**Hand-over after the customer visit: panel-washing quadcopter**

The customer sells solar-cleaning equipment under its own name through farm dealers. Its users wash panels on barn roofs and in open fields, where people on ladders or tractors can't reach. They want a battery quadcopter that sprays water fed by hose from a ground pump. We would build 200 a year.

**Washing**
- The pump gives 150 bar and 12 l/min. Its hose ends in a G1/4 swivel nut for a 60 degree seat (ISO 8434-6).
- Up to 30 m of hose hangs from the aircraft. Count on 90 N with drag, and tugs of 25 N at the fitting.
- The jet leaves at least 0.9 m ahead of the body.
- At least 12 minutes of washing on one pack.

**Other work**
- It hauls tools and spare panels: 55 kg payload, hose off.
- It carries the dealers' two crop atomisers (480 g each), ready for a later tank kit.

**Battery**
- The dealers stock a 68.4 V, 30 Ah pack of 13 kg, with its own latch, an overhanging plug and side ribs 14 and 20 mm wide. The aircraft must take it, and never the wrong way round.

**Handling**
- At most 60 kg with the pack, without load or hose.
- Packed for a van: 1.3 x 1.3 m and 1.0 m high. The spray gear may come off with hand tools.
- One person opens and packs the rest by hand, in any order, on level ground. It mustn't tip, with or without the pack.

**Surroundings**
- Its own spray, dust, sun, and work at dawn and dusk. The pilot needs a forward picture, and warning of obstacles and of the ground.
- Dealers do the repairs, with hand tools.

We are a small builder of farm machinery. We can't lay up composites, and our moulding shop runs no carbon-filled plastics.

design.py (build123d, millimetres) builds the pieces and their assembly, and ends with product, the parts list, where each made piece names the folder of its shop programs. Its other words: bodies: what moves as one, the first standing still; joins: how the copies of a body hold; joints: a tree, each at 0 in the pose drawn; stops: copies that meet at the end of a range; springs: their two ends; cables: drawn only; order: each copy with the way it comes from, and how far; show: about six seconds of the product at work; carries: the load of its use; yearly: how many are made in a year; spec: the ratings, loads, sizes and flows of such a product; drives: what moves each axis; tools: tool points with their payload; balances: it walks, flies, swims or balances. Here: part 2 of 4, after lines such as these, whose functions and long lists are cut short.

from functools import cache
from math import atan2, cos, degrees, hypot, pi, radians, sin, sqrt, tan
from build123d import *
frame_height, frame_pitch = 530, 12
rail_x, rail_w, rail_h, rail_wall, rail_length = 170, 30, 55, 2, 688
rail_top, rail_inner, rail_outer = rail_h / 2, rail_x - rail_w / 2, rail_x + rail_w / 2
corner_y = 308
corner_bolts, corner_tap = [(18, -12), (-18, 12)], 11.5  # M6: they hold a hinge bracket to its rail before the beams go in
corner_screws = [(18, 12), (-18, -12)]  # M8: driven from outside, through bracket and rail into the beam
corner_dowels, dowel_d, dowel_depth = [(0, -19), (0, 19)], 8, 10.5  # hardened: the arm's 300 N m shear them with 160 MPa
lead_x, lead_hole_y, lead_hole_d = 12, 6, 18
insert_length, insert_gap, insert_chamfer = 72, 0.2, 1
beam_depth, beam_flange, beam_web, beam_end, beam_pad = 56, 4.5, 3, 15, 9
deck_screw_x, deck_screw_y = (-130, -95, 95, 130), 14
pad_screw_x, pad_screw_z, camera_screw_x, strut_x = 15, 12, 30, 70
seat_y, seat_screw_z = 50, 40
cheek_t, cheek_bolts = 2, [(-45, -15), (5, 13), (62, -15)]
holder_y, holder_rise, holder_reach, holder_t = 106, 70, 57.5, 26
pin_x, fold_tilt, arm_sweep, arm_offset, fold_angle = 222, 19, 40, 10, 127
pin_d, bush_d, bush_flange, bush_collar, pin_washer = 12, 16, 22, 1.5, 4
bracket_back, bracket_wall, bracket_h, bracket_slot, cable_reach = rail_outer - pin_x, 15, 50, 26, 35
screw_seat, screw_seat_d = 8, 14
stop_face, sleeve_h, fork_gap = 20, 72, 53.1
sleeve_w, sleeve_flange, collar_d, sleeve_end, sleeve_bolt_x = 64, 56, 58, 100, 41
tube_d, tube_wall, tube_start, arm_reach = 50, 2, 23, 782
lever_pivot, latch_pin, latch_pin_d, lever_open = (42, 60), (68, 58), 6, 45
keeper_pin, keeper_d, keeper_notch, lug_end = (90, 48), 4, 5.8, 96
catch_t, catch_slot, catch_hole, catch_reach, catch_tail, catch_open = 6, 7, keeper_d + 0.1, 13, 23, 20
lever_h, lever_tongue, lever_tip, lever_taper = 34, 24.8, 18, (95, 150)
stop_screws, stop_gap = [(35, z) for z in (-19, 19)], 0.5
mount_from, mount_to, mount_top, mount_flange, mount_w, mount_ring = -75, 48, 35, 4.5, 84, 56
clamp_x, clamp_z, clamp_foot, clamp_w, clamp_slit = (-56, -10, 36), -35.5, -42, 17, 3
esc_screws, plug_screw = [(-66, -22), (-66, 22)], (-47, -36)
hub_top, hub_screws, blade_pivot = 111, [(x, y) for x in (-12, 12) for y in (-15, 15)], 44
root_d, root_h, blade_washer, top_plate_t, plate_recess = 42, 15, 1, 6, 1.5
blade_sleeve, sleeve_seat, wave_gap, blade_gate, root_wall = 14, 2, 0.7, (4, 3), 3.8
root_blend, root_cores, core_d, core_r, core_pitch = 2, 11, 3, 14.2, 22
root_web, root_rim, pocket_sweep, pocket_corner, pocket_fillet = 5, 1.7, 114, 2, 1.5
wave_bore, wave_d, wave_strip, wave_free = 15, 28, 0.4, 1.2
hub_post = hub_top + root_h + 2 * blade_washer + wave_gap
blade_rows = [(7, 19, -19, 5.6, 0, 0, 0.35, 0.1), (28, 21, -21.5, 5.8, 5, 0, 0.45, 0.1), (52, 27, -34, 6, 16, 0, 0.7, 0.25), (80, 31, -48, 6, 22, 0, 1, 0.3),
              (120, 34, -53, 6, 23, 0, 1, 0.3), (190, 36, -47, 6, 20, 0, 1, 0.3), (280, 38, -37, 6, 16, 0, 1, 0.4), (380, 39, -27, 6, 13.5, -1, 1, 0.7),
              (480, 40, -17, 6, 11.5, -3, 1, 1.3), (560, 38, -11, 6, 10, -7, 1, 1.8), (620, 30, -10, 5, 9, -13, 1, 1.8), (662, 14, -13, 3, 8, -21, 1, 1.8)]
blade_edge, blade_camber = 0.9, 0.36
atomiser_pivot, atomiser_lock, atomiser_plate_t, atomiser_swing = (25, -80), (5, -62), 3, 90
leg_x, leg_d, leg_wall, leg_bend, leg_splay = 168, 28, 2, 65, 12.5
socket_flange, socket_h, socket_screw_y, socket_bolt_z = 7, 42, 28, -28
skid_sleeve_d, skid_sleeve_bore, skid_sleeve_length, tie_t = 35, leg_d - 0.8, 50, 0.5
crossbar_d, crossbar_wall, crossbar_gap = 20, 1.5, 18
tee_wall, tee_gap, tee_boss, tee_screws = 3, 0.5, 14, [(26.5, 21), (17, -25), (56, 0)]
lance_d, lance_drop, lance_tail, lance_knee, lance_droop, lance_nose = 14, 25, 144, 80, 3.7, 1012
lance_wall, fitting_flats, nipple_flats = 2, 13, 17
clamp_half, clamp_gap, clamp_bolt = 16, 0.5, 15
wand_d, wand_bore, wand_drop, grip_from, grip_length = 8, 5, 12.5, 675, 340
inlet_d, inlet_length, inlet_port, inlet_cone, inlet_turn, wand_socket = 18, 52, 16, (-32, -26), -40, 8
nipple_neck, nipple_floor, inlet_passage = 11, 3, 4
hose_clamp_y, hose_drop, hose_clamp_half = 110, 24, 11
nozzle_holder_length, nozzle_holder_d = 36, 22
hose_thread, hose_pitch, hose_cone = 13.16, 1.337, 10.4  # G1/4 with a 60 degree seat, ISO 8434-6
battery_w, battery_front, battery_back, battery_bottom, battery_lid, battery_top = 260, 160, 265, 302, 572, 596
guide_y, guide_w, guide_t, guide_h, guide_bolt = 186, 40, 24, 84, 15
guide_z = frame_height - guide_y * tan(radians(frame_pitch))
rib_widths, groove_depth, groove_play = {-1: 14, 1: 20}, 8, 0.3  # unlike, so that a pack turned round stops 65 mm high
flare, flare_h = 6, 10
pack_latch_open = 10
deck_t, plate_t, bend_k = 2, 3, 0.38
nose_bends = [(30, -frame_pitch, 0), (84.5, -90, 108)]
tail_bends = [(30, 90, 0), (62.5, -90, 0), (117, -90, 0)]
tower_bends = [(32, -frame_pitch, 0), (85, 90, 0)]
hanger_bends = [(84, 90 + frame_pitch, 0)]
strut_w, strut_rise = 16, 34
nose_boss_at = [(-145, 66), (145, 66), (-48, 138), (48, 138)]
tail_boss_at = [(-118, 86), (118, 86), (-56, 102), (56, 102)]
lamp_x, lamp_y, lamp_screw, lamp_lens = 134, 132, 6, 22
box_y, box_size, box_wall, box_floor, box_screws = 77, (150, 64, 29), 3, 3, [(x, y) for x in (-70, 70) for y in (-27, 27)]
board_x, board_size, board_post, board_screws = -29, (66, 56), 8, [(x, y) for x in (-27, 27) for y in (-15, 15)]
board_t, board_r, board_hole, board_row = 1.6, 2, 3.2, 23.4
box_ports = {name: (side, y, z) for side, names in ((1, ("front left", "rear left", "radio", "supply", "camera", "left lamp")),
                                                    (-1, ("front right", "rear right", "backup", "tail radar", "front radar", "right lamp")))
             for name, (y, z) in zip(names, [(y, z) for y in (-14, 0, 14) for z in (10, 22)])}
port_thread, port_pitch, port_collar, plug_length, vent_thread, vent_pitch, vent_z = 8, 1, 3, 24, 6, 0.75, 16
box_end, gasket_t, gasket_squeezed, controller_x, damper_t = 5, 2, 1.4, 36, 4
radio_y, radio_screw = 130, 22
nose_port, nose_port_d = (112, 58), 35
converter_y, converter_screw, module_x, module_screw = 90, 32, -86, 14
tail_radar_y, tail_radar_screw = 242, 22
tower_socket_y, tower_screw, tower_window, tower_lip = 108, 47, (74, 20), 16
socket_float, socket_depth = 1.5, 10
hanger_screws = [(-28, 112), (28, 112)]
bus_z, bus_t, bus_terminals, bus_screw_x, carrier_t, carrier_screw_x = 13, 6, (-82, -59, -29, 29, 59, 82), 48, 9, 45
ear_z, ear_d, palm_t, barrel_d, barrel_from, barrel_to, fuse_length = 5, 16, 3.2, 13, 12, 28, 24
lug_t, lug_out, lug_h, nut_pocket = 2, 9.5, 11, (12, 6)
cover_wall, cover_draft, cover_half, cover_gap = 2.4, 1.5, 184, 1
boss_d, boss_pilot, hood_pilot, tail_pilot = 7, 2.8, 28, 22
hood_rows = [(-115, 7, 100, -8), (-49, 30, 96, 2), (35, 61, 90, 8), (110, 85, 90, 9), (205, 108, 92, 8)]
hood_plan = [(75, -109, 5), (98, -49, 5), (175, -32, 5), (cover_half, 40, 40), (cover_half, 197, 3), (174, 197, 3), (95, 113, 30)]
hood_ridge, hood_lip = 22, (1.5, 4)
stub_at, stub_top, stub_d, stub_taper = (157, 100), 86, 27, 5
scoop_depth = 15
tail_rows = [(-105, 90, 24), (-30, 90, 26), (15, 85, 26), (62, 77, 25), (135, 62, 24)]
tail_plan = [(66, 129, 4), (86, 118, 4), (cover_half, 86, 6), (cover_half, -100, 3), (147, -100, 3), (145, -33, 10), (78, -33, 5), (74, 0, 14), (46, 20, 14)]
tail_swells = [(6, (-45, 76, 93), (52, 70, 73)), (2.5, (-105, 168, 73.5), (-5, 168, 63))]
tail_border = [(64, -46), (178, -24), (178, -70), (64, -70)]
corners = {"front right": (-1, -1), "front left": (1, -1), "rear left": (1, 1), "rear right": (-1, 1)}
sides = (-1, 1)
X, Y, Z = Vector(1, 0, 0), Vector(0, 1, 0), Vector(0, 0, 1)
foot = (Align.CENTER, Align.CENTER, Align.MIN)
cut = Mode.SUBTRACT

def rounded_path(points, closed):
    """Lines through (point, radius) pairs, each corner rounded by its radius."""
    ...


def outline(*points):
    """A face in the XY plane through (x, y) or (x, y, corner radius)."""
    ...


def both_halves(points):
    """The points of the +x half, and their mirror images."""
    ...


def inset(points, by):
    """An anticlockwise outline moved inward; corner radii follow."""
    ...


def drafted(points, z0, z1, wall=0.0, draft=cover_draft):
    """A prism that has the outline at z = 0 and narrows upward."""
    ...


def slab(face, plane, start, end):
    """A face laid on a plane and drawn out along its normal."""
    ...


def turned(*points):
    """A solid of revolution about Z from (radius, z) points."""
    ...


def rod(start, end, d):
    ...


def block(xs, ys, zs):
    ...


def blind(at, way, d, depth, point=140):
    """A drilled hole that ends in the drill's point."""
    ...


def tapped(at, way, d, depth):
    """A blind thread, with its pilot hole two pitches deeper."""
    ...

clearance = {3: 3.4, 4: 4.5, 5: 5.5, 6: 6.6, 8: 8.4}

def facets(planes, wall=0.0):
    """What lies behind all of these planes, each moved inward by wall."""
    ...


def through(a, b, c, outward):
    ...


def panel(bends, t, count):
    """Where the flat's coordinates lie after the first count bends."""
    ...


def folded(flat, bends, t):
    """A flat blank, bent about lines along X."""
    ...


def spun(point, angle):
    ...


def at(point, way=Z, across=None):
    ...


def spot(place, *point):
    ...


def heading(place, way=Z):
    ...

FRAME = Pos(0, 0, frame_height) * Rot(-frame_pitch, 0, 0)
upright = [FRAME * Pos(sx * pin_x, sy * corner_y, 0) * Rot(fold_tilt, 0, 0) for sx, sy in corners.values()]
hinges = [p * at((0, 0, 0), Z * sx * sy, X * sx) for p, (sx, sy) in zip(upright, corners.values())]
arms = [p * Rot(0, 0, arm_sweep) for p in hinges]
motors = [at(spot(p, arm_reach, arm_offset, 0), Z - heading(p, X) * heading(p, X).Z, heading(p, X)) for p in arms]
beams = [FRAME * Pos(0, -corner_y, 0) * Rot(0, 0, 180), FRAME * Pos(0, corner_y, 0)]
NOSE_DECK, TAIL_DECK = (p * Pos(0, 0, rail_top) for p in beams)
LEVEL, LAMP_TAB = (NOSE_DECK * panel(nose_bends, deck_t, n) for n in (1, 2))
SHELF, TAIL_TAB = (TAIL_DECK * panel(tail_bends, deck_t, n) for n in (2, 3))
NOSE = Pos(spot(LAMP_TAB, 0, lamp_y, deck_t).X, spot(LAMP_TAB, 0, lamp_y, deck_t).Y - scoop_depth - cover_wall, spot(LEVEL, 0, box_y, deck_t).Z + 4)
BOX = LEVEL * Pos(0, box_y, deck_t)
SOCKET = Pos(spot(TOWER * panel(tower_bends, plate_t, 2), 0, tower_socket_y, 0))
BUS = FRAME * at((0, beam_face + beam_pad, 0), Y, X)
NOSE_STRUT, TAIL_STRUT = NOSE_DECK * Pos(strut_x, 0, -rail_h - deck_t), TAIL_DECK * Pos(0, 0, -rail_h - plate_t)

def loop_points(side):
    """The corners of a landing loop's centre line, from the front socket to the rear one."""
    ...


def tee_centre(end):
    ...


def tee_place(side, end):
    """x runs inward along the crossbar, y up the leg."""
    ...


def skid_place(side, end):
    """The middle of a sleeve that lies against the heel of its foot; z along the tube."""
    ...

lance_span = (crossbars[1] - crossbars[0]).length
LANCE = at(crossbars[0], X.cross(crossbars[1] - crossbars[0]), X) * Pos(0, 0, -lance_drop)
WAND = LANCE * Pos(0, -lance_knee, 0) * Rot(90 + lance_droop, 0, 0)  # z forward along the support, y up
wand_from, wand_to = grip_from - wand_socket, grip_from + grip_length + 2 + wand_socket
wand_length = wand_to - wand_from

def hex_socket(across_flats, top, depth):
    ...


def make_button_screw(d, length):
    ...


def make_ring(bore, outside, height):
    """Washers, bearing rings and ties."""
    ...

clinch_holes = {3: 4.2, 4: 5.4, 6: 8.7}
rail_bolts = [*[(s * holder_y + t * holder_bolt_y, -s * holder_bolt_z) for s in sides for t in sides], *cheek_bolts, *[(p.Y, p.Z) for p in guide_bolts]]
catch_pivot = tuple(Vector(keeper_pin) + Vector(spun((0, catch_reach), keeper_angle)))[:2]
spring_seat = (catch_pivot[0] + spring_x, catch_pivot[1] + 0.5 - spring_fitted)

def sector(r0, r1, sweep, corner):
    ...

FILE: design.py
def make_blade_sleeve():
    """Sits in a bored seat in the hub and one in the plate, and is clamped between them by its bolt, class 10.9 at 25 N m.
    The blade's 6 kN bend it with 80 MPa and leave the bolt alone; a wave washer sets the blade's friction"""
    return make_ring(8.2, blade_sleeve - 0.02, hub_post - hub_top + 2 * sleeve_seat)


def make_blade_washer():
    return make_ring(blade_sleeve + 0.2, root_d - 2, blade_washer)


def make_blade_spring_washer():
    return make_ring(wave_bore, wave_d, wave_gap)


def blade_chord(row, hand):
    """Eleven points on a station's camber line, from the leading edge back, each with half the thickness there."""
    x, lead, trail, thick, angle, height, fullness, thinning = row
    points = []
    for k in range(11):
        s = (1 - cos(k * pi / 10)) / 2
        y, peak = lead + (trail - lead) * s, s ** (1 - 0.5 * fullness)
        body = (4 * peak * (1 - peak)) ** thinning if 0 < k < 10 else 0
        camber = blade_camber * (lead - trail) * s * (1 - s) * (fullness - 0.35)
        points.append((Vector(x, hand * y, height + y * tan(radians(angle)) + camber), (blade_edge + (thick - blade_edge) * body) / 2))
    return points


def blade_section(row, hand):
    upper, lower = ([p + Z * (s * h) for p, h in blade_chord(row, hand)] for s in (1, -1))
    curve = lambda points: Edge.make_spline(points, parameters=list(range(len(points))))
    return Wire([curve(upper), Edge.make_line(upper[-1], lower[-1]), curve(lower[::-1]), Edge.make_line(lower[0], upper[0])])


def blade_skin(hand):
    return Solid.make_loft([blade_section(row, hand) for row in blade_rows])


@cache
def make_blade(hand):
    """About its pivot. hand: 1 turns anticlockwise, seen from above."""
    with BuildPart() as blade:
        add(blade_skin(hand))
        add(turned((0, -root_h / 2), (root_d / 2 - 0.3, -root_h / 2), (root_d / 2, 0, 60), (root_d / 2 - 0.3, root_h / 2), (0, root_h / 2)))
        fillet(blade.edges(Select.NEW), root_blend)
        with Locations((1 - root_d / 2, 0, 0)):
            Box(2, *blade_gate)  # the land on which the gate is cut off
        Cylinder(blade_sleeve / 2 + 0.1, root_h, mode=cut)
        # Under its washers the eye is cored by a row of pins, and toward the neck by a pocket in each face
        with PolarLocations(core_r, root_cores, 180 - core_pitch * (root_cores - 1) / 2, core_pitch * root_cores):
            Cylinder(core_d / 2, root_h, mode=cut)
        for s in sides:
            with BuildSketch(Plane((0, 0, s * root_h / 2), x_dir=X, z_dir=-Z * s)):
                add(sector(blade_sleeve / 2 + root_wall, root_d / 2 - root_rim, pocket_sweep, pocket_corner))
            extrude(amount=(root_h - root_web) / 2, taper=1.5, mode=cut)
            fillet(blade.faces(Select.LAST).filter_by(Plane.XY).sort_by_distance((core_r, 0, 0))[0].edges(), pocket_fillet)
    return blade.part


esc_from, esc_to, esc_half, esc_top = -128, -77, 58, 72


@cache
def make_speed_controller():
    with BuildPart() as esc:
        add(slab(outline(*both_halves([(esc_half, mount_top, 3), (esc_half, esc_top - 8, 3), (esc_half - 5, esc_top, 2)])), Plane.YZ, esc_from, esc_to))
        add([block((esc_from, esc_to), (y - 1.5, y + 1.5), (esc_top - 7, esc_top)) for y in range(-48, 49, 6)], mode=cut)
        add(block((esc_to, -59), (-29, 29), (mount_top, mount_top + 4)))
        add(block((esc_from + 4, esc_to), (-24, 24), (12, mount_top)))
        add(rod((esc_from, 0, 0), (0, 0, 0), tube_d + 0.6), mode=cut)
        add([rod((*p, 30), (*p, 45), clearance[4]) for p in esc_screws], mode=cut)
    return esc.part


@cache
def make_arm_lamp():
    with BuildPart() as lamp:
        with BuildSketch(Plane.YZ.offset(esc_from)):
            with Locations((0, 52)):
                RectangleRounded(56, 30, 7)
        extrude(amount=-12)
        fillet(lamp.faces().sort_by(Axis.X)[0].edges(), 4)
    return lamp.part


plug_y, plug_z, plug_from, plug_to = -53, 2, -52, 6


@cache
def make_power_plug():
    with BuildPart() as plug:
        add(slab(outline(*[(plug_y + y, plug_z + z, 5) for y, z in ((-7, -11), (7, -11), (7, 11), (-7, 11))]), Plane.YZ, plug_from, plug_to))
        add(slab(outline((plug_y, 6), (plug_y + 5, 4), (-31, 21), (-31, mount_top - mount_flange), (-41, mount_top - mount_flange), (-41, 24)), Plane.YZ, plug_from, plug_from + 10))
        add(rod((*plug_screw, 22), (*plug_screw, 40), 4), mode=cut)
    return plug.part


@cache
def make_atomiser_plate():
    x, z = atomiser_pivot
    with BuildPart() as plate:
        with BuildSketch():
            add(outline((-66, -30, 3), (x + 30, -30, 3), (x + 37, z - 30, 30), (x - 26, z - 34, 30), (-22, -56, 15), (-66, -43, 3)))
            with Locations(*[(c, clamp_z) for c in clamp_x], atomiser_pivot, atomiser_lock):
                Circle(clearance[5] / 2, mode=cut)
        extrude(amount=atomiser_plate_t)
    return plate.part


@cache
def make_atomiser():
    """The crop sprayer's spinning-disc head, stowed along each rear arm. It swings down about one bolt."""
    x, z = atomiser_pivot
    with BuildPart() as head:
        add(rod((x, -clamp_w / 2, z), (x, clamp_w / 2, z), 66))
        add(block((-30, x), (-clamp_w / 2, clamp_w / 2), (z - 16, z + 16)))
        add(Plane((0, 0, z - 3), z_dir=-X) * turned((0, 24), (16, 24), (16, 86), (18, 86), (18, 95), (16, 95), (16, 100), (33, 128, 6), (33, 160), (31, 162), (33, 164), (33, 206, 3),
                                                    (26, 212), (26, 226), (40, 228), (40, 236), (16, 238), (9, 250), (0, 250)))
        add([block((-200, -125), (-14, 14), (z - 42, z - 20)), rod((-146, 0, z - 30), (-146, 0, z - 62), 24), rod((-36, 0, z), (-36, 0, z - 42), 6)])
        add(rod((x, -20, z), (x, 20, z), 5.2), mode=cut)
        with BuildSketch(Plane.XZ):
            lock = (atomiser_lock[0] - x, atomiser_lock[1] - z)
            SlotArc(Edge.make_three_point_arc(*[Vector(x, z) + Vector(spun(lock, -a)) for a in (0, atomiser_swing / 2, atomiser_swing)]), 5.2)
        extrude(amount=clamp_w, both=True, mode=cut)
    return head.part


# ---------------------------------------------------------------- landing gear


@cache
def make_leg_socket():
    with BuildPart() as socket:
        with BuildSketch():
            RectangleRounded(34, insert_length, 8)
            with Locations(*[(rail_x - leg_x, s * socket_screw_y) for s in sides]):
                Circle(clearance[6] / 2, mode=cut)
        extrude(amount=-socket_flange)
        with BuildSketch():
            RectangleRounded(34, 34, 11)
        extrude(amount=-socket_h)
        add([rod((0, 0, -4), (0, 0, -socket_h), leg_d + 0.1), rod((0, -20, socket_bolt_z), (0, 20, socket_bolt_z), 5.2)], mode=cut)
    return socket.part


def leg_bolt_at(side, end):
    return spot(FRAME, side * leg_x, end * corner_y, -rail_top + socket_bolt_z)


@cache
def make_landing_loop(side):
    path = rounded_path([(p, leg_bend) for p in loop_points(side)], False)
    with BuildPart() as loop:
        with BuildSketch(Plane(path @ 0, z_dir=path % 0)):
            Circle(leg_d / 2)
            Circle(leg_d / 2 - leg_wall, mode=cut)
        sweep(path=path)
        way = heading(FRAME, Y) * leg_d
        add([rod(leg_bolt_at(side, end) - way, leg_bolt_at(side, end) + way, 5.2) for end in sides], mode=cut)
    return loop.part


def crossbar_half(end):
    return tee_centre(end).X - crossbar_gap


def crossbar_hole(end):
    return tee_centre(end).X - tee_screws[2][0]


@cache
def make_crossbar(end):
    half, hole = crossbar_half(end), crossbar_hole(end)
    with BuildPart() as bar:
        add(rod((-half, 0, 0), (half, 0, 0), crossbar_d))
        add([rod((-half, 0, 0), (half, 0, 0), crossbar_d - 2 * crossbar_wall), *[rod((s * hole, 0, -20), (s * hole, 0, 20), 4.2) for s in sides]], mode=cut)
    return bar.part


def tee_room(hand):
    """What the leg and the crossbar take up in a tee."""
    way = Vector(sin(radians(leg_splay)), hand * cos(radians(leg_splay)))
    return [rod(way * -60, way * 60, leg_d), rod((0, 0, 0), (90, 0, 0), crossbar_d)]


def tee_screw_hole():
    return Solid.make_cone(2.35, 2.2, tee_boss)


@cache
def make_tee_half(hand):
    """x runs along the crossbar; the open side looks down. hand: the way along y in which the leg rises."""
    way = Vector(sin(radians(leg_splay)), hand * cos(radians(leg_splay)))
    flip = lambda points: [(x, hand * y, *r) for x, y, *r in points][::hand]
    with BuildPart() as tee:
        add([rod(way * -45, way * 45, leg_d + 2 * tee_wall), rod((0, 0, 0), (80, 0, 0), crossbar_d + 2 * tee_wall)])
        add(drafted(flip([(-5, -34), (20, -34, 6), (64, -12), (64, 12), (30, 29, 6), (8, 33)]), 0, tee_gap + tee_wall))
        with Locations(*flip(tee_screws)):
            Cone(5.2, 4.8, tee_boss, align=foot)
        add(drafted(flip([spun((-25, -35), -leg_splay), (66, -50), (66, 22), spun((-25, 35), -leg_splay)]), tee_gap, 30), mode=Mode.INTERSECT)
        add(tee_room(hand), mode=cut)
        with Locations(*flip(tee_screws)):
            add(tee_screw_hole(), mode=cut)
    return tee.part


def make_skid_sleeve():
    return make_ring(skid_sleeve_bore, skid_sleeve_d, skid_sleeve_length)


# ---------------------------------------------------------------- lance


@cache
def make_lance_clamp():
    """One half. The crossbar runs along x at y = z = 0, the lance along z."""
    with BuildPart() as clamp:
        with BuildSketch(Plane.XY.offset(clamp_gap)):
            add(outline(*both_halves([(9, -lance_drop - 16, 6), (22, -22, 6), (22, 22, 4)])))
            with GridLocations(2 * clamp_bolt, 2 * clamp_bolt, 2, 2):
                Circle(clearance[4] / 2, mode=cut)
            with Locations((0, -lance_drop)):
                Circle(lance_d / 2 + 0.05, mode=cut)
        extrude(amount=clamp_half - clamp_gap)
        add([rod((-30, 0, 0), (30, 0, 0), crossbar_d), rod((0, -50, clamp_half / 2), (0, -lance_drop, clamp_half / 2), 5)], mode=cut)
    return clamp.part


support_points = [Vector(0, lance_span + lance_tail, 0), Vector(0, -lance_knee, 0), spot(LANCE.inverse() * WAND, 0, 0, lance_nose)]
support_bend = 100


@cache
def make_lance_support():
    path = rounded_path([(p, support_bend) for p in support_points], False)
    with BuildPart() as support:
        with BuildSketch(Plane(path @ 0, z_dir=path % 0)):
            Circle(lance_d / 2)
            Circle(lance_d / 2 - lance_wall, mode=cut)
        sweep(path=path)
    return support.part


@cache
def grip_section():
    with BuildSketch() as section:
        add(outline(*both_halves([(4.4, -wand_drop - 5.4, 5.2), (10.4, 8.4, 8.2)])))
        Circle(lance_d / 2 + 0.02, mode=cut)
        with Locations((0, -wand_drop)):
            Circle(wand_d / 2 + 0.02, mode=cut)
    return section.sketch.face()


@cache
def make_lance_sleeve():
    """Binds the spray tube under the end of the support."""
    with BuildPart() as sleeve:
        extrude(grip_section(), amount=grip_length, dir=Z)
    return sleeve.part


def make_spray_tube():
    return make_ring(wand_bore, wand_d, wand_length)


inlet_profile = [(0, -inlet_length), (3.5, -inlet_length), (4, -inlet_length + 0.5), (4, inlet_cone[0]), (inlet_d / 2, inlet_cone[1]), (inlet_d / 2, -0.5), (inlet_d / 2 - 0.5, 0), (0, 0)]


@cache
def make_inlet_body():
    """Its saddle is brazed to the support, so that the spray tube takes no load from the hose."""
    saddle = spun((0, wand_drop), -inlet_turn)
    with BuildPart() as inlet:
        add(turned(*inlet_profile))
        add([blind((0, 0, 0), -Z, wand_bore, inlet_port + 3), rod((0, 0, 0), (0, 0, -wand_socket), wand_d + 0.1)], mode=cut)
        add([rod((0, -inlet_d, -inlet_port), (0, -nipple_floor, -inlet_port), nipple_neck + 0.1), rod((0, -inlet_d, -inlet_port), (0, 0, -inlet_port), inlet_passage)], mode=cut)
        add(rod((*saddle, 0), (*saddle, -inlet_length), lance_d + 0.1), mode=cut)
    return inlet.part


nipple_collar, nipple_shoulder, nipple_top = 7, 14, 27
nipple_profile = [(wand_bore / 2, 0), (nipple_neck / 2, 0), (nipple_neck / 2, nipple_collar), (9.5, nipple_collar), (9.5, nipple_shoulder), (5.5, nipple_shoulder), (5.5, nipple_shoulder + 2),
                  (hose_thread / 2, nipple_shoulder + 2), (hose_thread / 2, nipple_top - 0.8), (hose_thread / 2 - 0.8, nipple_top), (hose_cone / 2, nipple_top),
                  (wand_bore / 2, nipple_top - (hose_cone - wand_bore) / 2 / tan(radians(30)))]


def spanner_flats(across, z0, z1):
    return [block((-12, 12), sorted((s * across / 2, s * 12)), (z0, z1)) for s in sides]


@cache
def make_hose_nipple():
    with BuildPart() as nipple:
        add(turned(*nipple_profile))
        add(spanner_flats(nipple_flats, nipple_collar, nipple_shoulder), mode=cut)
    return nipple.part


@cache
def make_hose_clamp():
    """One half of a twin clamp."""
    with BuildPart() as clamp:
        with BuildSketch(Plane.XY.offset(clamp_gap)):
            RectangleRounded(hose_drop + lance_d + 8, 30, 3)
            Circle(clearance[5] / 2, mode=cut)
        extrude(amount=hose_clamp_half - clamp_gap)
        add([rod((s * hose_drop / 2, -20, 0), (s * hose_drop / 2, 20, 0), lance_d) for s in sides], mode=cut)
    return clamp.part


nozzle_seat = nozzle_holder_length - 6
holder_outside = [(5.5, 0), (6, 0.5), (6, 9), (7.5, 9), (7.5, 14), (8.5, 16), (nozzle_holder_d / 2, nozzle_holder_length - 5), (nozzle_holder_d / 2, nozzle_holder_length - 0.5),
                  (nozzle_holder_d / 2 - 0.5, nozzle_holder_length)]
holder_inside = [(9.5, nozzle_holder_length), (9.5, nozzle_seat), (6.9, nozzle_seat), (6.9, nozzle_seat - 1.15), (5, nozzle_seat - 1.15), (5, nozzle_seat - 12), (4.5, nozzle_seat - 12),
                 (4.5, nozzle_seat - 16), (wand_bore / 2, nozzle_seat - 16), (wand_bore / 2, wand_socket + 2), (wand_d / 2 - 0.4, wand_socket + 2),
                 (wand_d / 2 - 0.4, wand_socket + 0.5), (wand_d / 2, wand_socket + 0.5), (wand_d / 2, 0)]


@cache
def make_nozzle_holder():
    """M8 x 0.75 for the tube and M10 x 1 for the tip, with a recess for a 10 x 1.5 O-ring"""
    with BuildPart() as holder:
        add(turned(*holder_outside, *holder_inside))
        add(spanner_flats(fitting_flats, 9, 14), mode=cut)
    return holder.part


@cache
def make_nozzle():
    with BuildPart() as tip:
        add(turned((2, -9), (5, -9), (5, 0), (7.5, 0), (7.5, 1.5), (0.65, 1.5), (0.65, 0), (2, -2)))
        add(hex_socket(11, 7, 5.5))
        add([rod((0, 0, 0), (0, 0, 7), 1.3), block((-8, 8), (-0.8, 0.8), (5, 7))], mode=cut)
    return tip.part


# ---------------------------------------------------------------- battery bay and power

rib_top, rib_bottom = guide_h / 2, -guide_h / 2 + 10
plug_face = SOCKET.position.Z + 8
PACK_LATCH = Pos(0, SOCKET.position.Y + tower_lip - 3, battery_lid + 14)


@cache
def make_battery_guide(side):
    """x runs from the rail's inner face toward the battery, whose rib stands on the groove's end. Face and groove flare at the top.
    The screws are tightened with a pack plugged in."""
    half, top = rib_widths[side] / 2 + groove_play, guide_h / 2
    with BuildPart() as guide:
        add(slab(outline(*both_halves([(guide_w / 2, -top, 4), (guide_w / 2, top, 2)])), Plane.YZ, 0, guide_t))
        add(slab(outline(*both_halves([(half, rib_bottom, 3.5), (half, top - flare_h, 10), (half + flare, top), (half + flare, guide_h)])), Plane.YZ, guide_t - groove_depth, guide_t), mode=cut)
        add(slab(outline((guide_t, top - flare_h), (guide_t, top), (guide_t - flare, top)), Plane.XZ, -guide_w, guide_w), mode=cut)
        add([tapped((0, 0, s * guide_bolt), X, 5, 11.5) for s in sides], mode=cut)
    return guide.part


@cache
def make_battery():
    """An 18-cell pack with an overhanging plug."""
    half, y = battery_w / 2, SOCKET.position.Y
    with BuildPart() as battery:
        add(slab(outline(*both_halves([(half, battery_front, 10), (half, battery_back, 10)])), Plane.XY, battery_bottom, battery_lid))
        chamfer(battery.faces().sort_by(Axis.Z)[0].edges(), 4)
        flutes = (battery_bottom + 8, battery_lid - 8)
        add([block((x - 3, x + 3), (f - 3, f + 3), flutes) for x in range(-112, 113, 16) for f in (battery_front, battery_back)], mode=cut)
        add([block((s * half - 3, s * half + 3), (f - 3, f + 3), flutes) for s in sides for f in range(216, 249, 16)], mode=cut)
        lid = both_halves([(half + 3, battery_front - 4, 9), (half + 3, battery_back + 4, 9), (66, battery_back + 4, 3), (64, y + 12, 12), (40, y + 26, 12)])
        add(slab(outline(*lid), Plane.XY, battery_lid, battery_lid + 12))
        add(Pos(0, 0, battery_lid + 12) * drafted([p[:2] for p in lid], 0, battery_top - battery_lid - 12, 5, 35))
        for point in [(s * (half - 7), f) for s in sides for f in (battery_front + 6, battery_back - 6)]:
            add(rod((*point, battery_lid + 9), (*point, battery_top), 8), mode=cut)
            add(Pos(*point, battery_lid + 9) * make_button_screw(3, 5))
        # The plug; its mouth gathers the blades from 2.5 mm aside
        add(block((-58, 58), (y - 16, y + 14), (plug_face, battery_lid)))
        add(block((-35.5, 35.5), (y - 5.3, y + 5.3), (plug_face, plug_face + 9.5)), mode=cut)
        add(Pos(0, y, plug_face) * drafted(both_halves([(37.5, -7.3), (37.5, 7.3)]), 0, 3.4, 0, 30), mode=cut)
        # The room of the latch
        floor = spun((-24, 5.5), pack_latch_open)[1]
        add(PACK_LATCH * slab(outline((-26, floor), (-5, floor), (-5, -6), (3.5, -6), (3.5, -20), (20, -20), (20, 12), (-26, 12)), Plane.YZ, -18.2, 18.2), mode=cut)
        add(PACK_LATCH * rod((-23, 0, 0), (23, 0, 0), 5.2), mode=cut)
        for s in sides:
            rib = outline(*[(guide_y + v, guide_z + z, r) for v, z, r in both_halves([(rib_widths[s] / 2, rib_bottom, 3.5), (rib_widths[s] / 2, rib_top, 1)])])
            toe = outline(*[(s * x, guide_z + z) for x, z in ((half - 1, rib_bottom), (half + 6, rib_bottom), (half + 8.5, rib_bottom + 5), (half + 8.5, rib_top), (half - 1, rib_top))])
            add(slab(rib, Plane.YZ, -battery_w, battery_w) & slab(toe, Plane.XZ, -battery_back, 0))
        # The handle with its ribbed anchors, the power button and the charge lights
        strap = [(104, 0), (104, 7, 2), (88, 7, 10), (55, 22, 90)]
        add(Pos(0, 218, battery_top) * slab(outline(*both_halves(strap), *reversed(both_halves([(84, 0), (53, 17, 86)]))), Plane.XZ, -11, 11))
        add([block((s * x - 2.5, s * x + 2.5), (204, 232), (battery_top - 2, battery_top + 9)) for s in sides for x in (92, 101, 110)])
        with BuildSketch(Plane.XY.offset(battery_top)):
            with Locations((0, 262)):
                RectangleRounded(84, 24, 6)
        extrude(amount=1.5)
        add([rod((x, 262, battery_top), (x, 262, battery_top + 2.5), d) for x, d in ((28, 12), *[(x, 4) for x in range(-32, 13, 11)])])
    return battery.part


@cache
def make_battery_latch():
    """The pack's own sprung rocker, about its pivot. Its barb clicks 3 mm under the tower's lip; a thumb on its pad frees it."""
    barb = SOCKET.position.Z - plate_t - 0.4 - PACK_LATCH.position.Z
    with BuildPart() as latch:
        with BuildSketch(Plane.YZ):
            add(outline((-24, 5.5), (-24, 9.5, 1), (7.5, 9.5, 4), (7.5, barb - 7, 1), (3.5, barb - 7), (0, barb - 0.8), (0, barb), (3.5, barb), (3.5, -5), (-3.5, -3), (-3.5, 5.5)))
        extrude(amount=18, both=True)
        add(rod((-22, 0, 0), (22, 0, 0), 5))
    return latch.part


@cache
def tower_blank():
    with BuildSketch() as blank:
        add(outline(*both_halves([(58, 0, 4), (58, tower_socket_y + tower_lip, 8)])))
        with Locations((0, tower_socket_y)):
            RectangleRounded(*tower_window, 3, mode=cut)
            with GridLocations(2 * tower_screw, 1, 2, 1):
                Circle(clinch_holes[4] / 2, mode=cut)
        with Locations(*[(s * pad_screw_x, pad_screw_z + 2) for s in sides]):
            Circle(clearance[5] / 2, mode=cut)
    return blank.sketch


@cache
def make_socket_tower():
    with BuildPart() as tower:
        add(folded(tower_blank(), tower_bends, plate_t))
    return tower.part


contact_x, stem_profile = 19, [(0, -socket_depth), (6, -socket_depth), (6, -6), (4, -6), (4, 6.5), (0, 6.5)]


@cache
def make_battery_socket():
    """It floats in the tower's window, on two rubber bushes."""
    with BuildPart() as socket:
        with BuildSketch():
            RectangleRounded(112, 26, 5)
        extrude(amount=6.5)
        with BuildSketch():
            RectangleRounded(*[size - 2 * socket_float for size in tower_window], 3)
        extrude(amount=-socket_depth)
        with Locations((0, 0, 6.5)):
            with GridLocations(2 * tower_screw, 1, 2, 1):
                CounterBoreHole(6, 8.5, 2.5)
        add([Pos(s * lead_x, 0, 0) * turned(*stem_profile) for s in sides], mode=cut)
    return socket.part


@cache
def make_float_bush():
    with BuildPart() as bush:
        add(turned((2.1, 0), (6, 0), (6, 4), (7, 4), (7, 5), (2.1, 5)))
    return bush.part

@cache
def make_socket_blades():
    with BuildPart() as contacts:
        with Locations((0, 0, 6.5)):
            Box(32, 10, 2, align=foot)
            with GridLocations(6, 1, 6, 1):
                Box(2, 10, 9.5, align=foot)
        chamfer(contacts.edges().group_by(Axis.Z)[-1].filter_by(Axis.X), 1.5)
        add(Pos(lead_x - contact_x, 0, 0) * turned(*stem_profile))
    return contacts.part


@cache
def make_bus_carrier():
    """Insulates the two bus bars from the rear beam"""
    with BuildPart() as carrier:
        with BuildSketch():
            RectangleRounded(180, 42, 5)
            with GridLocations(2 * bus_screw_x, 2 * bus_z, 2, 2):
                Circle(2, mode=cut)
        extrude(amount=carrier_t)
        with Locations((0, 0, carrier_t)):
            with GridLocations(2 * carrier_screw_x, 1, 2, 1):
                CounterBoreHole(clearance[5] / 2, 5.25, 5)
        add([rod((s * lead_x, -s * ear_z, carrier_t - nut_pocket[1]), (s * lead_x, -s * ear_z, carrier_t), nut_pocket[0]) for s in sides], mode=cut)
    return carrier.part


bar_ear = (lead_x, bus_z - ear_z)


@cache
def make_bus_bar():
    """72 mm2 of copper, insulated with epoxy between its terminals: a steel M6 nut for the battery, M5 for the two converters and the four arms"""
    with BuildPart() as bar:
        with BuildSketch():
            RectangleRounded(178, 12, 2)
            with Locations((lead_x, bar_ear[1] / 2)):
                SlotCenterToCenter(bar_ear[1], ear_d, rotation=90)
            with Locations((0, -6)):
                Rectangle(178, 12, align=(Align.CENTER, Align.MAX), mode=cut)
            with Locations(bar_ear):
                Circle(clinch_holes[6] / 2, mode=cut)
            with Locations(*[(x, 0) for x in bus_terminals]):
                Circle(2.5, mode=cut)
            with GridLocations(2 * bus_screw_x, 1, 2, 1):
                Circle(clearance[4] / 2, mode=cut)
        extrude(amount=bus_t)
    return bar.part


barrel_z = beam_depth / 2 + lead_hole_y - beam_pad - carrier_t - bus_t


@cache
def make_battery_lug():
    """Cranked, so that its sleeved barrel stands clear of the other bar"""
    low = barrel_z - barrel_d / 2
    with BuildPart() as lug:
        Cylinder(ear_d / 2, palm_t, align=foot)
        add(slab(outline((0, 0), (ear_d / 2 + 0.5, 0), (barrel_from, low), (barrel_from + 2, low), (barrel_from + 2, barrel_z), (barrel_from, barrel_z), (ear_d / 2, palm_t), (0, palm_t)),
                 Plane.XZ, -barrel_d / 2 - 0.5, barrel_d / 2 + 0.5))
        add(rod((barrel_from, 0, barrel_z), (barrel_to, 0, barrel_z), barrel_d - 0.2))
        Cylinder(3.2, palm_t, align=foot, mode=cut)
    return lug.part


@cache
def make_battery_boot():
    """Covers the battery lug's screw, stretched 5 % over the palm"""
    with BuildPart() as boot:
        add(turned((ear_d / 2 - 0.4, 0), (ear_d / 2 + 1, 0), (ear_d / 2 + 1, 12, 2), (0, 12), (0, 10.8), (ear_d / 2 - 0.4, 10.8)))
        add(block((0, ear_d), (-barrel_d / 2 - 0.5, barrel_d / 2 + 0.5), (0, 5.5)), mode=cut)
    return boot.part


@cache
def make_fuse_holder():
    with BuildPart() as holder:
        add(turned((1.5, 0), (3, 0), (4.5, 3), (4.5, fuse_length - 3), (3, fuse_length), (1.5, fuse_length)))
    return holder.part


@cache
def make_cable_lug():
    with BuildPart() as lug:
        with BuildSketch():
            Circle(5.5)
            with Locations((5, 0)):
                Rectangle(10, 7)
            Circle(2.65, mode=cut)
        extrude(amount=lug_t)
        add(rod((lug_out, 0, 0), (lug_out, 0, lug_h), 8))
    return lug.part


@cache
def make_terminal_boot():
    """Covers a lug and its screw, stretched 6 % over the ring and the barrel"""
    with BuildPart() as boot:
        for width, height, mode in ((12.6, 8.5, Mode.ADD), (10.4, 7.5, cut)):
            with BuildSketch():
                with Locations((lug_out / 2 - 0.5, 0)):
                    SlotCenterToCenter(lug_out - 1, width)
            extrude(amount=height, mode=mode)
        add(rod((lug_out, 0, 0), (lug_out, 0, lug_h), 7.5), mode=cut)
    return boot.part


shelf_screw_x = [x + s * pitch for x, pitch in ((0, converter_screw), (module_x, module_screw)) for s in sides]


@cache
def tail_blank():
    riser, shelf_end = tail_bends[0][0] + 12, tail_bends[2][0] - 6
    with BuildSketch() as blank:
        add(outline(*both_halves([(84, riser, 3), (84, 2, 3), (142, 2, 3), (142, shelf_end, 10), (32, shelf_end, 2), (32, tail_radar_y + 36, 6)])))
        with Locations(*[(x, deck_screw_y) for x in deck_screw_x], *[(x, converter_y) for x in shelf_screw_x], *[(0, tail_radar_y + s * tail_radar_screw) for s in sides]):
            Circle(clearance[4] / 2, mode=cut)
        with Locations(*tail_boss_at):
            Circle(2, mode=cut)
        with Locations((0, tail_radar_y)):
            Circle(6, mode=cut)
    return blank.sketch


@cache
def make_tail_deck():
    """Carries the tail cover, both converters and the tail radar"""
    with BuildPart() as deck:
        add(folded(tail_blank(), tail_bends, deck_t))
    return deck.part


@cache
def make_converter(length, height, screw):
    with BuildPart() as converter:
        with BuildSketch():
            RectangleRounded(length, 40, 4)
        extrude(amount=-height)
        with Locations((0, 0, -height)):
            with GridLocations(6, 1, length // 6 - 2, 1):
                Box(2, 40, 4, align=foot, mode=cut)
        add([rod((s * screw, 0, 0), (s * screw, 0, -9), 4) for s in sides], mode=cut)
    return converter.part


tail_strut_bends = [(spot(TAIL_STRUT.inverse() * TAIL_TAB, 0, 0, 0).Y - 2 * plate_t, -90, 0)]


@cache
def tail_strut_blank():
    middle = spot((TAIL_STRUT * panel(tail_strut_bends, plate_t, 1)).inverse() * TAIL_TAB, 0, tail_radar_y, 0).Y
    with BuildSketch() as blank:
        add(outline(*both_halves([(camera_screw_x + 8, 2, 4), (camera_screw_x + 8, beam_depth / 2 + 12, 20), (22, tail_strut_bends[0][0] - 10, 20), (22, middle + tail_radar_screw + 8, 6)])))
        with Locations(*[(s * camera_screw_x, deck_screw_y) for s in sides], *[(0, middle + s * tail_radar_screw) for s in sides]):
            Circle(clearance[4] / 2, mode=cut)
        with Locations((0, middle)):
            Circle(6, mode=cut)
    return blank.sketch


@cache
def make_tail_strut():
    """Ties the radar's tab to the rear beam, and keeps the tail deck out of tune with the rotors"""
    with BuildPart() as strut:
        add(folded(tail_strut_blank(), tail_strut_bends, plate_t))
    return strut.part


@cache
def make_tail_radar():
    with BuildPart() as radar:
        with BuildSketch():
            RectangleRounded(66, 96, 5)
        extrude(amount=40)
        fillet(radar.faces().sort_by(Axis.Z)[-1].edges(), 3)
        add([rod((s * 33, y, 8), (s * 33, y, 34), 8) for s in sides for y in (-38, 8, 42)])
        add([rod((0, s * tail_radar_screw, 0), (0, s * tail_radar_screw, 9), 4) for s in sides], mode=cut)
    return radar.part


# ---------------------------------------------------------------- avionics


@cache
def nose_blank():
    tab = nose_bends[1][0] - 5
    with BuildSketch() as blank:
        add(outline(*both_halves([(152, 2, 3), (152, lamp_y + 34, 8), (116, lamp_y + 34, 8), (116, tab, 2), (82, tab, 2), (82, 112, 8), (60, 148, 8)])))
        with Locations(*[(x, deck_screw_y) for x in deck_screw_x]):
            Circle(clearance[4] / 2, mode=cut)
        with Locations(*nose_boss_at):
            Circle(2, mode=cut)
        with Locations(*[(x, box_y + y) for x, y in box_screws], *[(s * radio_screw, radio_y) for s in sides]):
            Circle(clearance[3] / 2, mode=cut)
        for s in sides:
            with Locations((s * lamp_x, lamp_y - lamp_lens)):
                Circle(4, mode=cut)
            with Locations(*[(s * lamp_x, lamp_y + t * lamp_screw) for t in sides]):
                Circle(clinch_holes[3] / 2, mode=cut)
            with Locations((s * nose_port[0], nose_port[1])):
                Circle(nose_port_d / 2, mode=cut)
    return blank.sketch


@cache
def make_nose_deck():
    """Carries the hood, the avionics, and on two tabs the fairing and its lamps"""
    with BuildPart() as deck:
        add(folded(nose_blank(), nose_bends, deck_t))
    return deck.part


def strut_bends(knee):
    return [(beam_depth / 2, strut_rise, 0), (knee, -strut_rise - frame_pitch, 0)]


def strut_eye(knee):
    """The box's front screw, in the flat of a strut that is bent there."""
    return spot((NOSE_STRUT * panel(strut_bends(knee), deck_t, 2)).inverse() * BOX, *box_screws[-1], -deck_t)


strut_knee = (strut_eye(0).Z - deck_t) / sin(radians(strut_rise + frame_pitch))


@cache
def nose_strut_blank():
    eye = strut_eye(strut_knee).Y
    with BuildSketch() as blank:
        add(outline(*both_halves([(strut_w / 2, deck_screw_y - 8, 3), (strut_w / 2, eye + 6, 3)])))
        for y, d in ((deck_screw_y, clearance[4]), (eye, clearance[3])):
            with Locations((0, y)):
                Circle(d / 2, mode=cut)
    return blank.sketch


@cache
def make_nose_strut():
    """Props the avionics box from the beam's lower flange, so that it rings far above the rotors' 19 to 80 Hz"""
    with BuildPart() as strut:
        add(folded(nose_strut_blank(), strut_bends(strut_knee), deck_t))
    return strut.part


def box_room():
    x, y = box_size[0] / 2 - box_end, box_size[1] / 2 - box_wall
    quarter = [(x - 7, y, 3.2), (x - 7, y - 7, 3.5), (x, y - 7, 3.2)]
    return outline(*both_halves([*[(a, -b, r) for a, b, r in quarter], *reversed(quarter)]))


@cache
def make_avionics_box():
    """Sealed by a closed-cell gasket, squeezed 30 %, with a sealed socket for each cable. A membrane lets the barometer breathe"""
    length, width, height = box_size
    with BuildPart() as box:
        with BuildSketch():
            RectangleRounded(length, width, 5)
        extrude(amount=height)
        add(slab(box_room(), Plane.XY, box_floor, height), mode=cut)
        for x, y in board_screws:
            add(rod((board_x + x, y, box_floor), (board_x + x, y, board_post), 7))
            add(tapped((board_x + x, y, board_post), -Z, 3, 4.6), mode=cut)
        add([tapped((*p, z), way, 3, depth) for p in box_screws for z, way, depth in ((0, Z, 9), (height, -Z, 7))], mode=cut)
        add([rod((-s * (length / 2 - box_end - 1), y, z), (-s * length, y, z), port_thread) for s, y, z in box_ports.values()], mode=cut)
        add(rod((controller_x, 0, vent_z), (controller_x, -width, vent_z), vent_thread), mode=cut)
    return box.part


@cache
def make_box_lid(t=plate_t, open_middle=False):
    with BuildPart() as lid:
        with BuildSketch():
            RectangleRounded(*box_size[:2], 5)
            with Locations(*box_screws):
                Circle(clearance[3] / 2, mode=cut)
            if open_middle:
                add(box_room(), mode=cut)
        extrude(amount=t)
    return lid.part


def make_box_gasket():
    return make_box_lid(gasket_t, True)


@cache
def make_hub_board():
    """Two 12 V inputs, 5 V for the flight controller, a fuse for each branch and the lamp switch"""
    with BuildPart() as board:
        with BuildSketch():
            RectangleRounded(*board_size, board_r)
            with Locations(*board_screws):
                Circle(board_hole / 2, mode=cut)
        extrude(amount=board_t)
    return board.part


@cache
def make_damper_pad():
    with BuildPart() as pad:
        with BuildSketch():
            RectangleRounded(46, 40, 4)
        extrude(amount=damper_t)
    return pad.part


@cache
def make_flight_controller():
    with BuildPart() as controller:
        with BuildSketch():
            RectangleRounded(50, 44, 4)
        extrude(amount=16)
        chamfer(controller.faces().sort_by(Axis.Z)[-1].edges(), 1.5)
        add([block((s * 25 - 3, s * 25 + 3), (-16, 16), (6, 12)) for s in sides], mode=cut)
    return controller.part


@cache
def make_panel_socket():
    with BuildPart() as socket:
        add(rod((0, 0, -box_end), (0, 0, port_collar + 6), port_thread))
        add(hex_socket(10, port_collar, port_collar))
    return socket.part


@cache
def make_cable_plug():
    with BuildPart() as plug:
        add(turned((port_thread / 2, 0), (5, 0), (5, 9), (4.5, 9), (4.5, plug_length - 7), (3, plug_length), (0, plug_length), (0, 6), (port_thread / 2, 6)))
    return plug.part


@cache
def make_box_vent():
    with BuildPart() as vent:
        add(rod((0, 0, -5), (0, 0, 0), vent_thread))
        add(hex_socket(10, 4, 4))
        add([rod((0, 0, -5), (0, 0, 3), 3), rod((0, -6, 2), (0, 6, 2), 1.5)], mode=cut)
    return vent.part


@cache
def make_radio():
    with BuildPart() as radio:
        with BuildSketch():
            RectangleRounded(62, 44, 4)
        extrude(amount=-18)
        add([rod((s * radio_screw, 0, 0), (s * radio_screw, 0, -8), 3) for s in sides], mode=cut)
    return radio.part


@cache
def make_whip_aerial():
    with BuildPart() as aerial:
        add(turned((0, -14), (3, -14), (3, 0), (5.5, 0), (5.5, 22), (4, 30), (4.5, 140, 3), (0, 140)))
    return aerial.part


def stub_cone(wall, bottom):
    top, slope = stub_top - wall, tan(radians(stub_taper))
    radius = lambda z: stub_d / 2 - wall + (stub_top - z) * slope
    return turned((0, bottom), (radius(bottom), bottom), (radius(top), top, max(3 - wall, 0.6)), (0, top))


@cache
def make_gnss_antenna():
    with BuildPart() as antenna:
        add(stub_cone(cover_wall + 0.05, 36))
    return antenna.part


@cache
def make_head_lamp():
    with BuildPart() as lamp:
        with BuildSketch():
            SlotOverall(2 * lamp_lens + 26, 26, rotation=90)
            with GridLocations(1, 2 * lamp_screw, 1, 2):
                Circle(clearance[3] / 2, mode=cut)
        extrude(amount=10)
        with Locations(*[(0, s * lamp_lens, 10) for s in sides]):
            add(make_lamp_lens(), mode=cut)
    return lamp.part


@cache
def make_lamp_lens():
    with BuildPart() as lens:
        add(turned((0, -2.5), (10.5, -2.5), (10.5, -1.5), (9, -1.5), (9, 1.5), (5, 4, 8), (0, 4)))
    return lens.part


@cache
def make_camera():
    """On its own bracket, under the front beam; y runs forward."""
    with BuildPart() as camera:
        add(block((-40, 40), (deck_screw_y - 8, 70), (-4, 0)))
        add(slab(outline((42, -4), (70, -4), (96, -50, 4), (96, -102, 2), (42, -102, 2)), Plane.YZ, -44, 44))
        add([block((s * 14 - 9, s * 14 + 9), (92, 100), (-98, -56)) for s in sides], mode=cut)
        add([rod((s * camera_screw_x, deck_screw_y, -5), (s * camera_screw_x, deck_screw_y, 1), clearance[4]) for s in sides], mode=cut)
    return camera.part


@cache
def make_camera_head():
    with BuildPart() as head:
        add(slab(outline((50, -102), (92, -102), (92, -130, 8), (76, -146, 8), (50, -140, 8)), Plane.YZ, -36, 36))
        add(rod((0, 80, -120), (0, 98, -124), 22))
    return head.part


@cache
def hanger_blank():
    with BuildSketch() as blank:
        add(outline(*both_halves([(27, 0, 4), (27, 100, 2), (40, 102, 2), (40, 124, 5)])))
        with Locations(*[(s * pad_screw_x, pad_screw_z) for s in sides], *hanger_screws):
            Circle(clearance[5] / 2, mode=cut)
    return blank.sketch


@cache
def make_radar_hanger():
    with BuildPart() as hanger:
        add(folded(hanger_blank(), hanger_bends, plate_t))
    return hanger.part


radar_size = (244, 56, 198)


@cache
def make_front_radar():
    w, depth, h = radar_size
    with BuildPart() as radar:
        add(slab(outline(*both_halves([(w / 2, -h, 16), (w / 2, 0, 16)])), Plane.XZ, -depth / 2, depth / 2))
        fillet(radar.faces().sort_by(Axis.Y)[0].edges(), 8)
        add([rod((x, 0, 0), (x, 0, -11), 5) for x, _ in hanger_screws], mode=cut)
    return radar.part


# ---------------------------------------------------------------- covers


def boss(x, y, z, height=70):
    """A post that stands down from a cover onto its deck."""
    return Pos(x, y, z) * turned((0, 0), (boss_d / 2 - 0.3, 0), (boss_d / 2 - 0.3 + height * 0.012, height), (0, height))


def pilot(x, y, z, depth):
    return Pos(x, y, z) * turned((0, -1), (boss_pilot / 2, -1), (boss_pilot / 2, 0), (boss_pilot / 2 - depth * 0.01, depth), (0, depth))


def hood_body(wall):
    """Roof and shoulders within the plan outline, with the recess, the two antenna stubs and a lip at the foot of the rear wall; wall gives the room inside."""
    rings = []
    for y, roof, half, belt in hood_rows:
        slope = (roof - belt) / (cover_half - half)
        sink = wall * sqrt(1.11 + slope**2)
        ridge = half - (sink - wall * 1.06) / slope
        ring = outline(*both_halves([(200, -70), (200, belt - 16 * slope - sink), (ridge, roof - wall * 1.06, hood_ridge - wall)]))
        rings.append(Plane.XZ.offset(-y) * ring.outer_wire())
    floor = both_halves([(36, -52), (55, -26), (55, 190)])
    recess = Pos(0, 0, 39.5) * Rot(18.5, 0, 0) * Solid.make_loft([Pos(0, 0, z) * outline(*inset(floor, -wall * 0.35 - (z + wall) * 1.4)).outer_wire() for z in (-wall, 16)], True)
    body = (Solid.make_loft(rings) & drafted(both_halves(hood_plan), -60, 120, wall)) - recess
    if not wall:
        rear = both_halves([(cover_half - 6, stub_at[1]), (cover_half - 6, 210)])
        body += drafted(both_halves(hood_plan), -60, 60, -hood_lip[0]) & drafted(rear, -60, 60) & (Pos(0, 0, hood_lip[1]) * under_hood())
    return body + [Pos(s * stub_at[0], stub_at[1], 0) * stub_cone(wall, 0) for s in sides]


def under_hood():
    """All that lies below the hood's rim: level at the nose, then along the top of the rails."""
    a, b = (spot(NOSE.inverse() * FRAME, 0, y, rail_top + cover_gap) for y in (-corner_y, 0))
    knee = a.Y + a.Z / tan(radians(frame_pitch))
    return slab(outline((-200, 0), (knee, 0), (b.Y, b.Z), (b.Y, -150), (-200, -150)), Plane.YZ, -260, 260)


hood_bosses = [spot(NOSE.inverse() * LEVEL, x, y, deck_t) for x, y in nose_boss_at]


@cache
def make_hood():
    with BuildPart() as hood:
        add(hood_body(0))
        add([hood_body(cover_wall), under_hood()], mode=cut)
        add([boss(*p) & hood_body(cover_wall / 2) for p in hood_bosses])
        add([pilot(*p, hood_pilot) for p in hood_bosses], mode=cut)
    return hood.part


fairing_back = 42
lamp_z = spot(NOSE.inverse() * LAMP_TAB, 0, lamp_y, deck_t).Z


def fairing_body(wall):
    """Chin and cheeks, less a scoop for each lamp."""
    lip, notch, corner, heel, toe = (75, -109, 0), (98, -49, 0), (172, -32, 0), (171, -20, -100), (142, -8, -122)
    chin = (66, -39, -82)
    hull = [through((0, -109, 0), (50, -109, 0), (0, -38, -84), -Y), *[through((s * 175, -32, 0), (s * cover_half, 40, 0), (s * 175, -32, -50), X * s) for s in sides]]
    inner = through(lip, notch, chin, -X)
    scoop = [inner, Plane((0, scoop_depth, 0), z_dir=Y), through(corner, heel, (153, scoop_depth, -50), X), through(heel, toe, (150, scoop_depth, -96), X - Z),
             through(chin, toe, (130, scoop_depth, -104), -Z), Plane((0, -40, -5), z_dir=(0, 0.12, 1))]
    mouth = [inner, through(notch, corner, heel, Y)]
    hollows = [facets(scoop, -wall), facets(mouth, -wall)]
    return facets(hull, wall) - hollows - [h.mirror(Plane.YZ) for h in hollows]


def fairing_keep():
    """The fairing's outline seen from ahead, with draft along y."""
    edge = both_halves([(63, -88), (141, -128), (195, -105), (195, -0.5)])
    grown = lambda y: [(x, z + (0.012 if z > -1 else -0.02) * (y - fairing_back)) for x, z in edge]
    return Solid.make_loft([Plane.XZ.offset(-y) * outline(*grown(y)).outer_wire() for y in (-130, fairing_back)], True)


def lamp_holes():
    spots = [(s * lamp_x, lamp_z + z, d) for s in sides for z, d in ((lamp_lens, 8), (lamp_screw, clearance[3]), (-lamp_screw, clearance[3]))]
    return [rod((x, scoop_depth - 1, z), (x, scoop_depth + cover_wall + 1, z), d) for x, z, d in spots]


@cache
def make_nose_fairing():
    """The front cover's lower part, a moulding of its own because it is drawn forward and the hood upward"""
    with BuildPart() as fairing:
        add(fairing_body(0) & fairing_keep())
        add([fairing_body(cover_wall), *lamp_holes()], mode=cut)
    return fairing.part


def tail_body(wall):
    """A crowned top with four swells within the plan outline, bevelled along the tail, which has a raised panel and border; wall gives the room inside."""
    rings = []
    for y, crown, fall in tail_rows:
        left, top, right = (Vector(x, y, z - wall * 1.04) for x, z in ((-200, crown - fall * 1.18), (0, crown), (200, crown - fall * 1.18)))
        base = [Vector(200, y, -90), Vector(-200, y, -90)]
        rings.append(Wire([Edge.make_three_point_arc(left, top, right), *[Edge.make_line(a, b) for a, b in zip([right, *base], [*base, left])]]))
    bevels = [Plane((0, 122, 65), z_dir=(0, 1, 0.45))]
    for s in sides:
        bevels += [through((s * 72, 100, 68), (s * cover_half, 62, 51), (s * 86, 117, 57), Z), through((s * 72, 100, 68), (s * 50, 123, 64), (s * 72, 126, 46), Z)]
    swells = [Solid.make_loft([Plane.XZ.offset(-y) * (Pos(s * x, z - wall * 1.04) * outline(*both_halves([(half + 24 - wall / 3, -16), (half - wall / 3, 0)]))).outer_wire() for y, x, z in ends])
              for half, *ends in tail_swells for s in sides]
    plan = both_halves(tail_plan)[::-1]
    body = (Solid.make_loft(rings) + swells) & drafted(plan, -80, 110, wall, 1) & facets(bevels, wall)
    if not wall:
        body += drafted(both_halves([(44, 127), (44, 130.2)]), -70, 25, 0, 1)
        body += [drafted(plan, -80, 0, -1.2, 1) & slab(outline(*[(s * x, z) for x, z in tail_border]), Plane.XZ, -140, -60) for s in sides]
    return body


def under_tail():
    """All that lies below the tail cover's rim: the top of the rails, then a skirt with a notch for the radar."""
    skirt = outline(*both_halves([(260, -150), (260, -36), (cover_half, -36), (62, -60), (45, -60), (41, -40)]))
    return slab(outline((-200, cover_gap), (42, cover_gap), (52, -150), (-200, -150)), Plane.YZ, -260, 260) + slab(skirt, Plane.XZ, -200, 0)


tail_bosses = [spot(TAIL_DECK.inverse() * SHELF, x, y, deck_t) for x, y in tail_boss_at]


@cache
def make_tail_cover():
    with BuildPart() as cover:
        add(tail_body(0))
        add([tail_body(cover_wall), under_tail()], mode=cut)
        add([boss(*p) & tail_body(cover_wall / 2) for p in tail_bosses])
        add([pilot(*p, tail_pilot) for p in tail_bosses], mode=cut)
    return cover.part


# ---------------------------------------------------------------- every copy's place

pairs = list(corners.values())
rear = motors[2:]
tees = [tee_place(s, end) for end in sides for s in sides]
lance_clamps = [LANCE * at((0, y, lance_drop), Y * s, -X * s) for y in (0, lance_span) for s in sides]
holders = [FRAME * at((sx * rail_outer, sy * holder_y, 0), Y * sx * sy, X * sx) for sx, sy in pairs]
skids = [skid_place(s, end) for s in sides for end in sides]
cheek_holes = [*cheek_bolts, *[(seat_y + s * pad_screw_x, seat_screw_z) for s in sides]]
lamps = [NOSE * at((s * lamp_x, scoop_depth, lamp_z), -Y, X) for s in sides]
lugs = [BUS * at((x, s * bus_z, carrier_t + bus_t), Z, X if x > 0 else -X) for s in sides for x in bus_terminals]
battery_lugs = [BUS * at((s * lead_x, -s * ear_z, carrier_t + bus_t), Z, -Y) for s in sides]
box_sockets = [BOX * at((-s * box_size[0] / 2, y, z), -X * s, Z) for s, y, z in box_ports.values()]
hose_clamps = [LANCE * at((0, hose_clamp_y, -hose_drop / 2), X * s, Z) for s in sides]
lever_axes = [at(spot(p, *lever_pivot, 0), heading(q)) for p, q in zip(arms, upright)]
sleeve_axes = [at(spot(p, sleeve_bolt_x, arm_offset, 0), heading(q)) for p, q in zip(arms, upright)]
NOZZLE_HOLDER = WAND * Pos(0, -wand_drop, wand_to - wand_socket)
INLET = WAND * Pos(0, -wand_drop, grip_from) * Rot(0, 0, inlet_turn)
NIPPLE = INLET * at((0, -nipple_floor, -inlet_port), -Y)
plated = clamp_w / 2 + atomiser_plate_t
atomiser_bolts = [*[(x, clamp_z) for x in clamp_x], atomiser_pivot, atomiser_lock]

places = {
    "Side rail": [FRAME * Pos(s * rail_x, 0, 0) for s in sides],
    "Rail insert": [FRAME * at((sx * rail_x, sy * corner_y, 0), Z * sy, X) for sx, sy in pairs],
    "Corner dowel": [FRAME * at((sx * (rail_x - 25), sy * corner_y + y, z), X * sx) for sx, sy in pairs for y, z in corner_dowels],
    "Rail spacer": [FRAME * at((s * rail_x - rail_w / 2 + rail_wall, y, z), X) for s in sides for y, z in rail_bolts],
    "Cross beam": [beams[0] * Rot(0, 180, 0), beams[1]],
    "Grommet": [beams[1] * Pos(s * lead_x, lead_hole_y, rail_top) for s in sides],
    "Port bush": [FRAME * at((sx * (rail_x + s * (rail_w / 2 + wall)), sy * corner_y, 0), X * sx * s) for sx, sy in pairs for s, wall in zip(sides, (beam_end, bracket_wall))],
    "Hinge bracket right": [hinges[0], hinges[3]],
    "Hinge bracket left": [hinges[1], hinges[2]],
    "Corner bolt": [FRAME * at((sx * rail_inner, sy * corner_y + y, z), -X * sx) for sx, sy in pairs for y, z in corner_bolts],
    "Corner screw": [FRAME * at((sx * (rail_outer + bracket_wall - screw_seat), sy * corner_y + y, z), X * sx) for sx, sy in pairs for y, z in corner_screws],
    "Hinge bush": [p * at(Z * (s * bracket_h / 2), Z * s) for p in upright for s in sides],
    "Stop screw": [p * at((stop_face, *q), X) for p in arms for q in stop_screws],
    "Hinge pin": [p * Pos(0, 0, sleeve_h / 2) for p in upright],
    "Hinge washer": [p * at((0, 0, -sleeve_h / 2), -Z) for p in upright],
    "Hinge nut": [p * at((0, 0, -sleeve_h / 2 - pin_washer), -Z) for p in upright],
    "Latch lever": arms,
    "Latch catch": [p * Pos(*catch_pivot, -catch_t / 2) for p in arms],
    "Catch pin": [p * Pos(*catch_pivot, -16) for p in arms],
    "Catch spring": [p * at((*spring_seat, 0), Y) for p in arms],
    "Lever screw": [p * Pos(0, 0, bracket_h / 2) for p in lever_axes],
    "Lever nut": [p * at((0, 0, -bracket_h / 2), -Z) for p in lever_axes],
    "Lever spring washer": [p * at(Z * (s * (lever_tongue / 2 + 0.05)), Z * s) for p in lever_axes for s in sides],
    "Arm sleeve": arms,
    "Latch pin": [p * Pos(*latch_pin, -25) for p in arms],
    "Keeper pin": [p * Pos(*keeper_pin, -25) for p in arms],
    "Arm tube": [p * Pos(0, arm_offset, 0) for p in arms],
    "Sleeve bolt": [p * Pos(0, 0, sleeve_h / 2 - 5) for p in sleeve_axes],
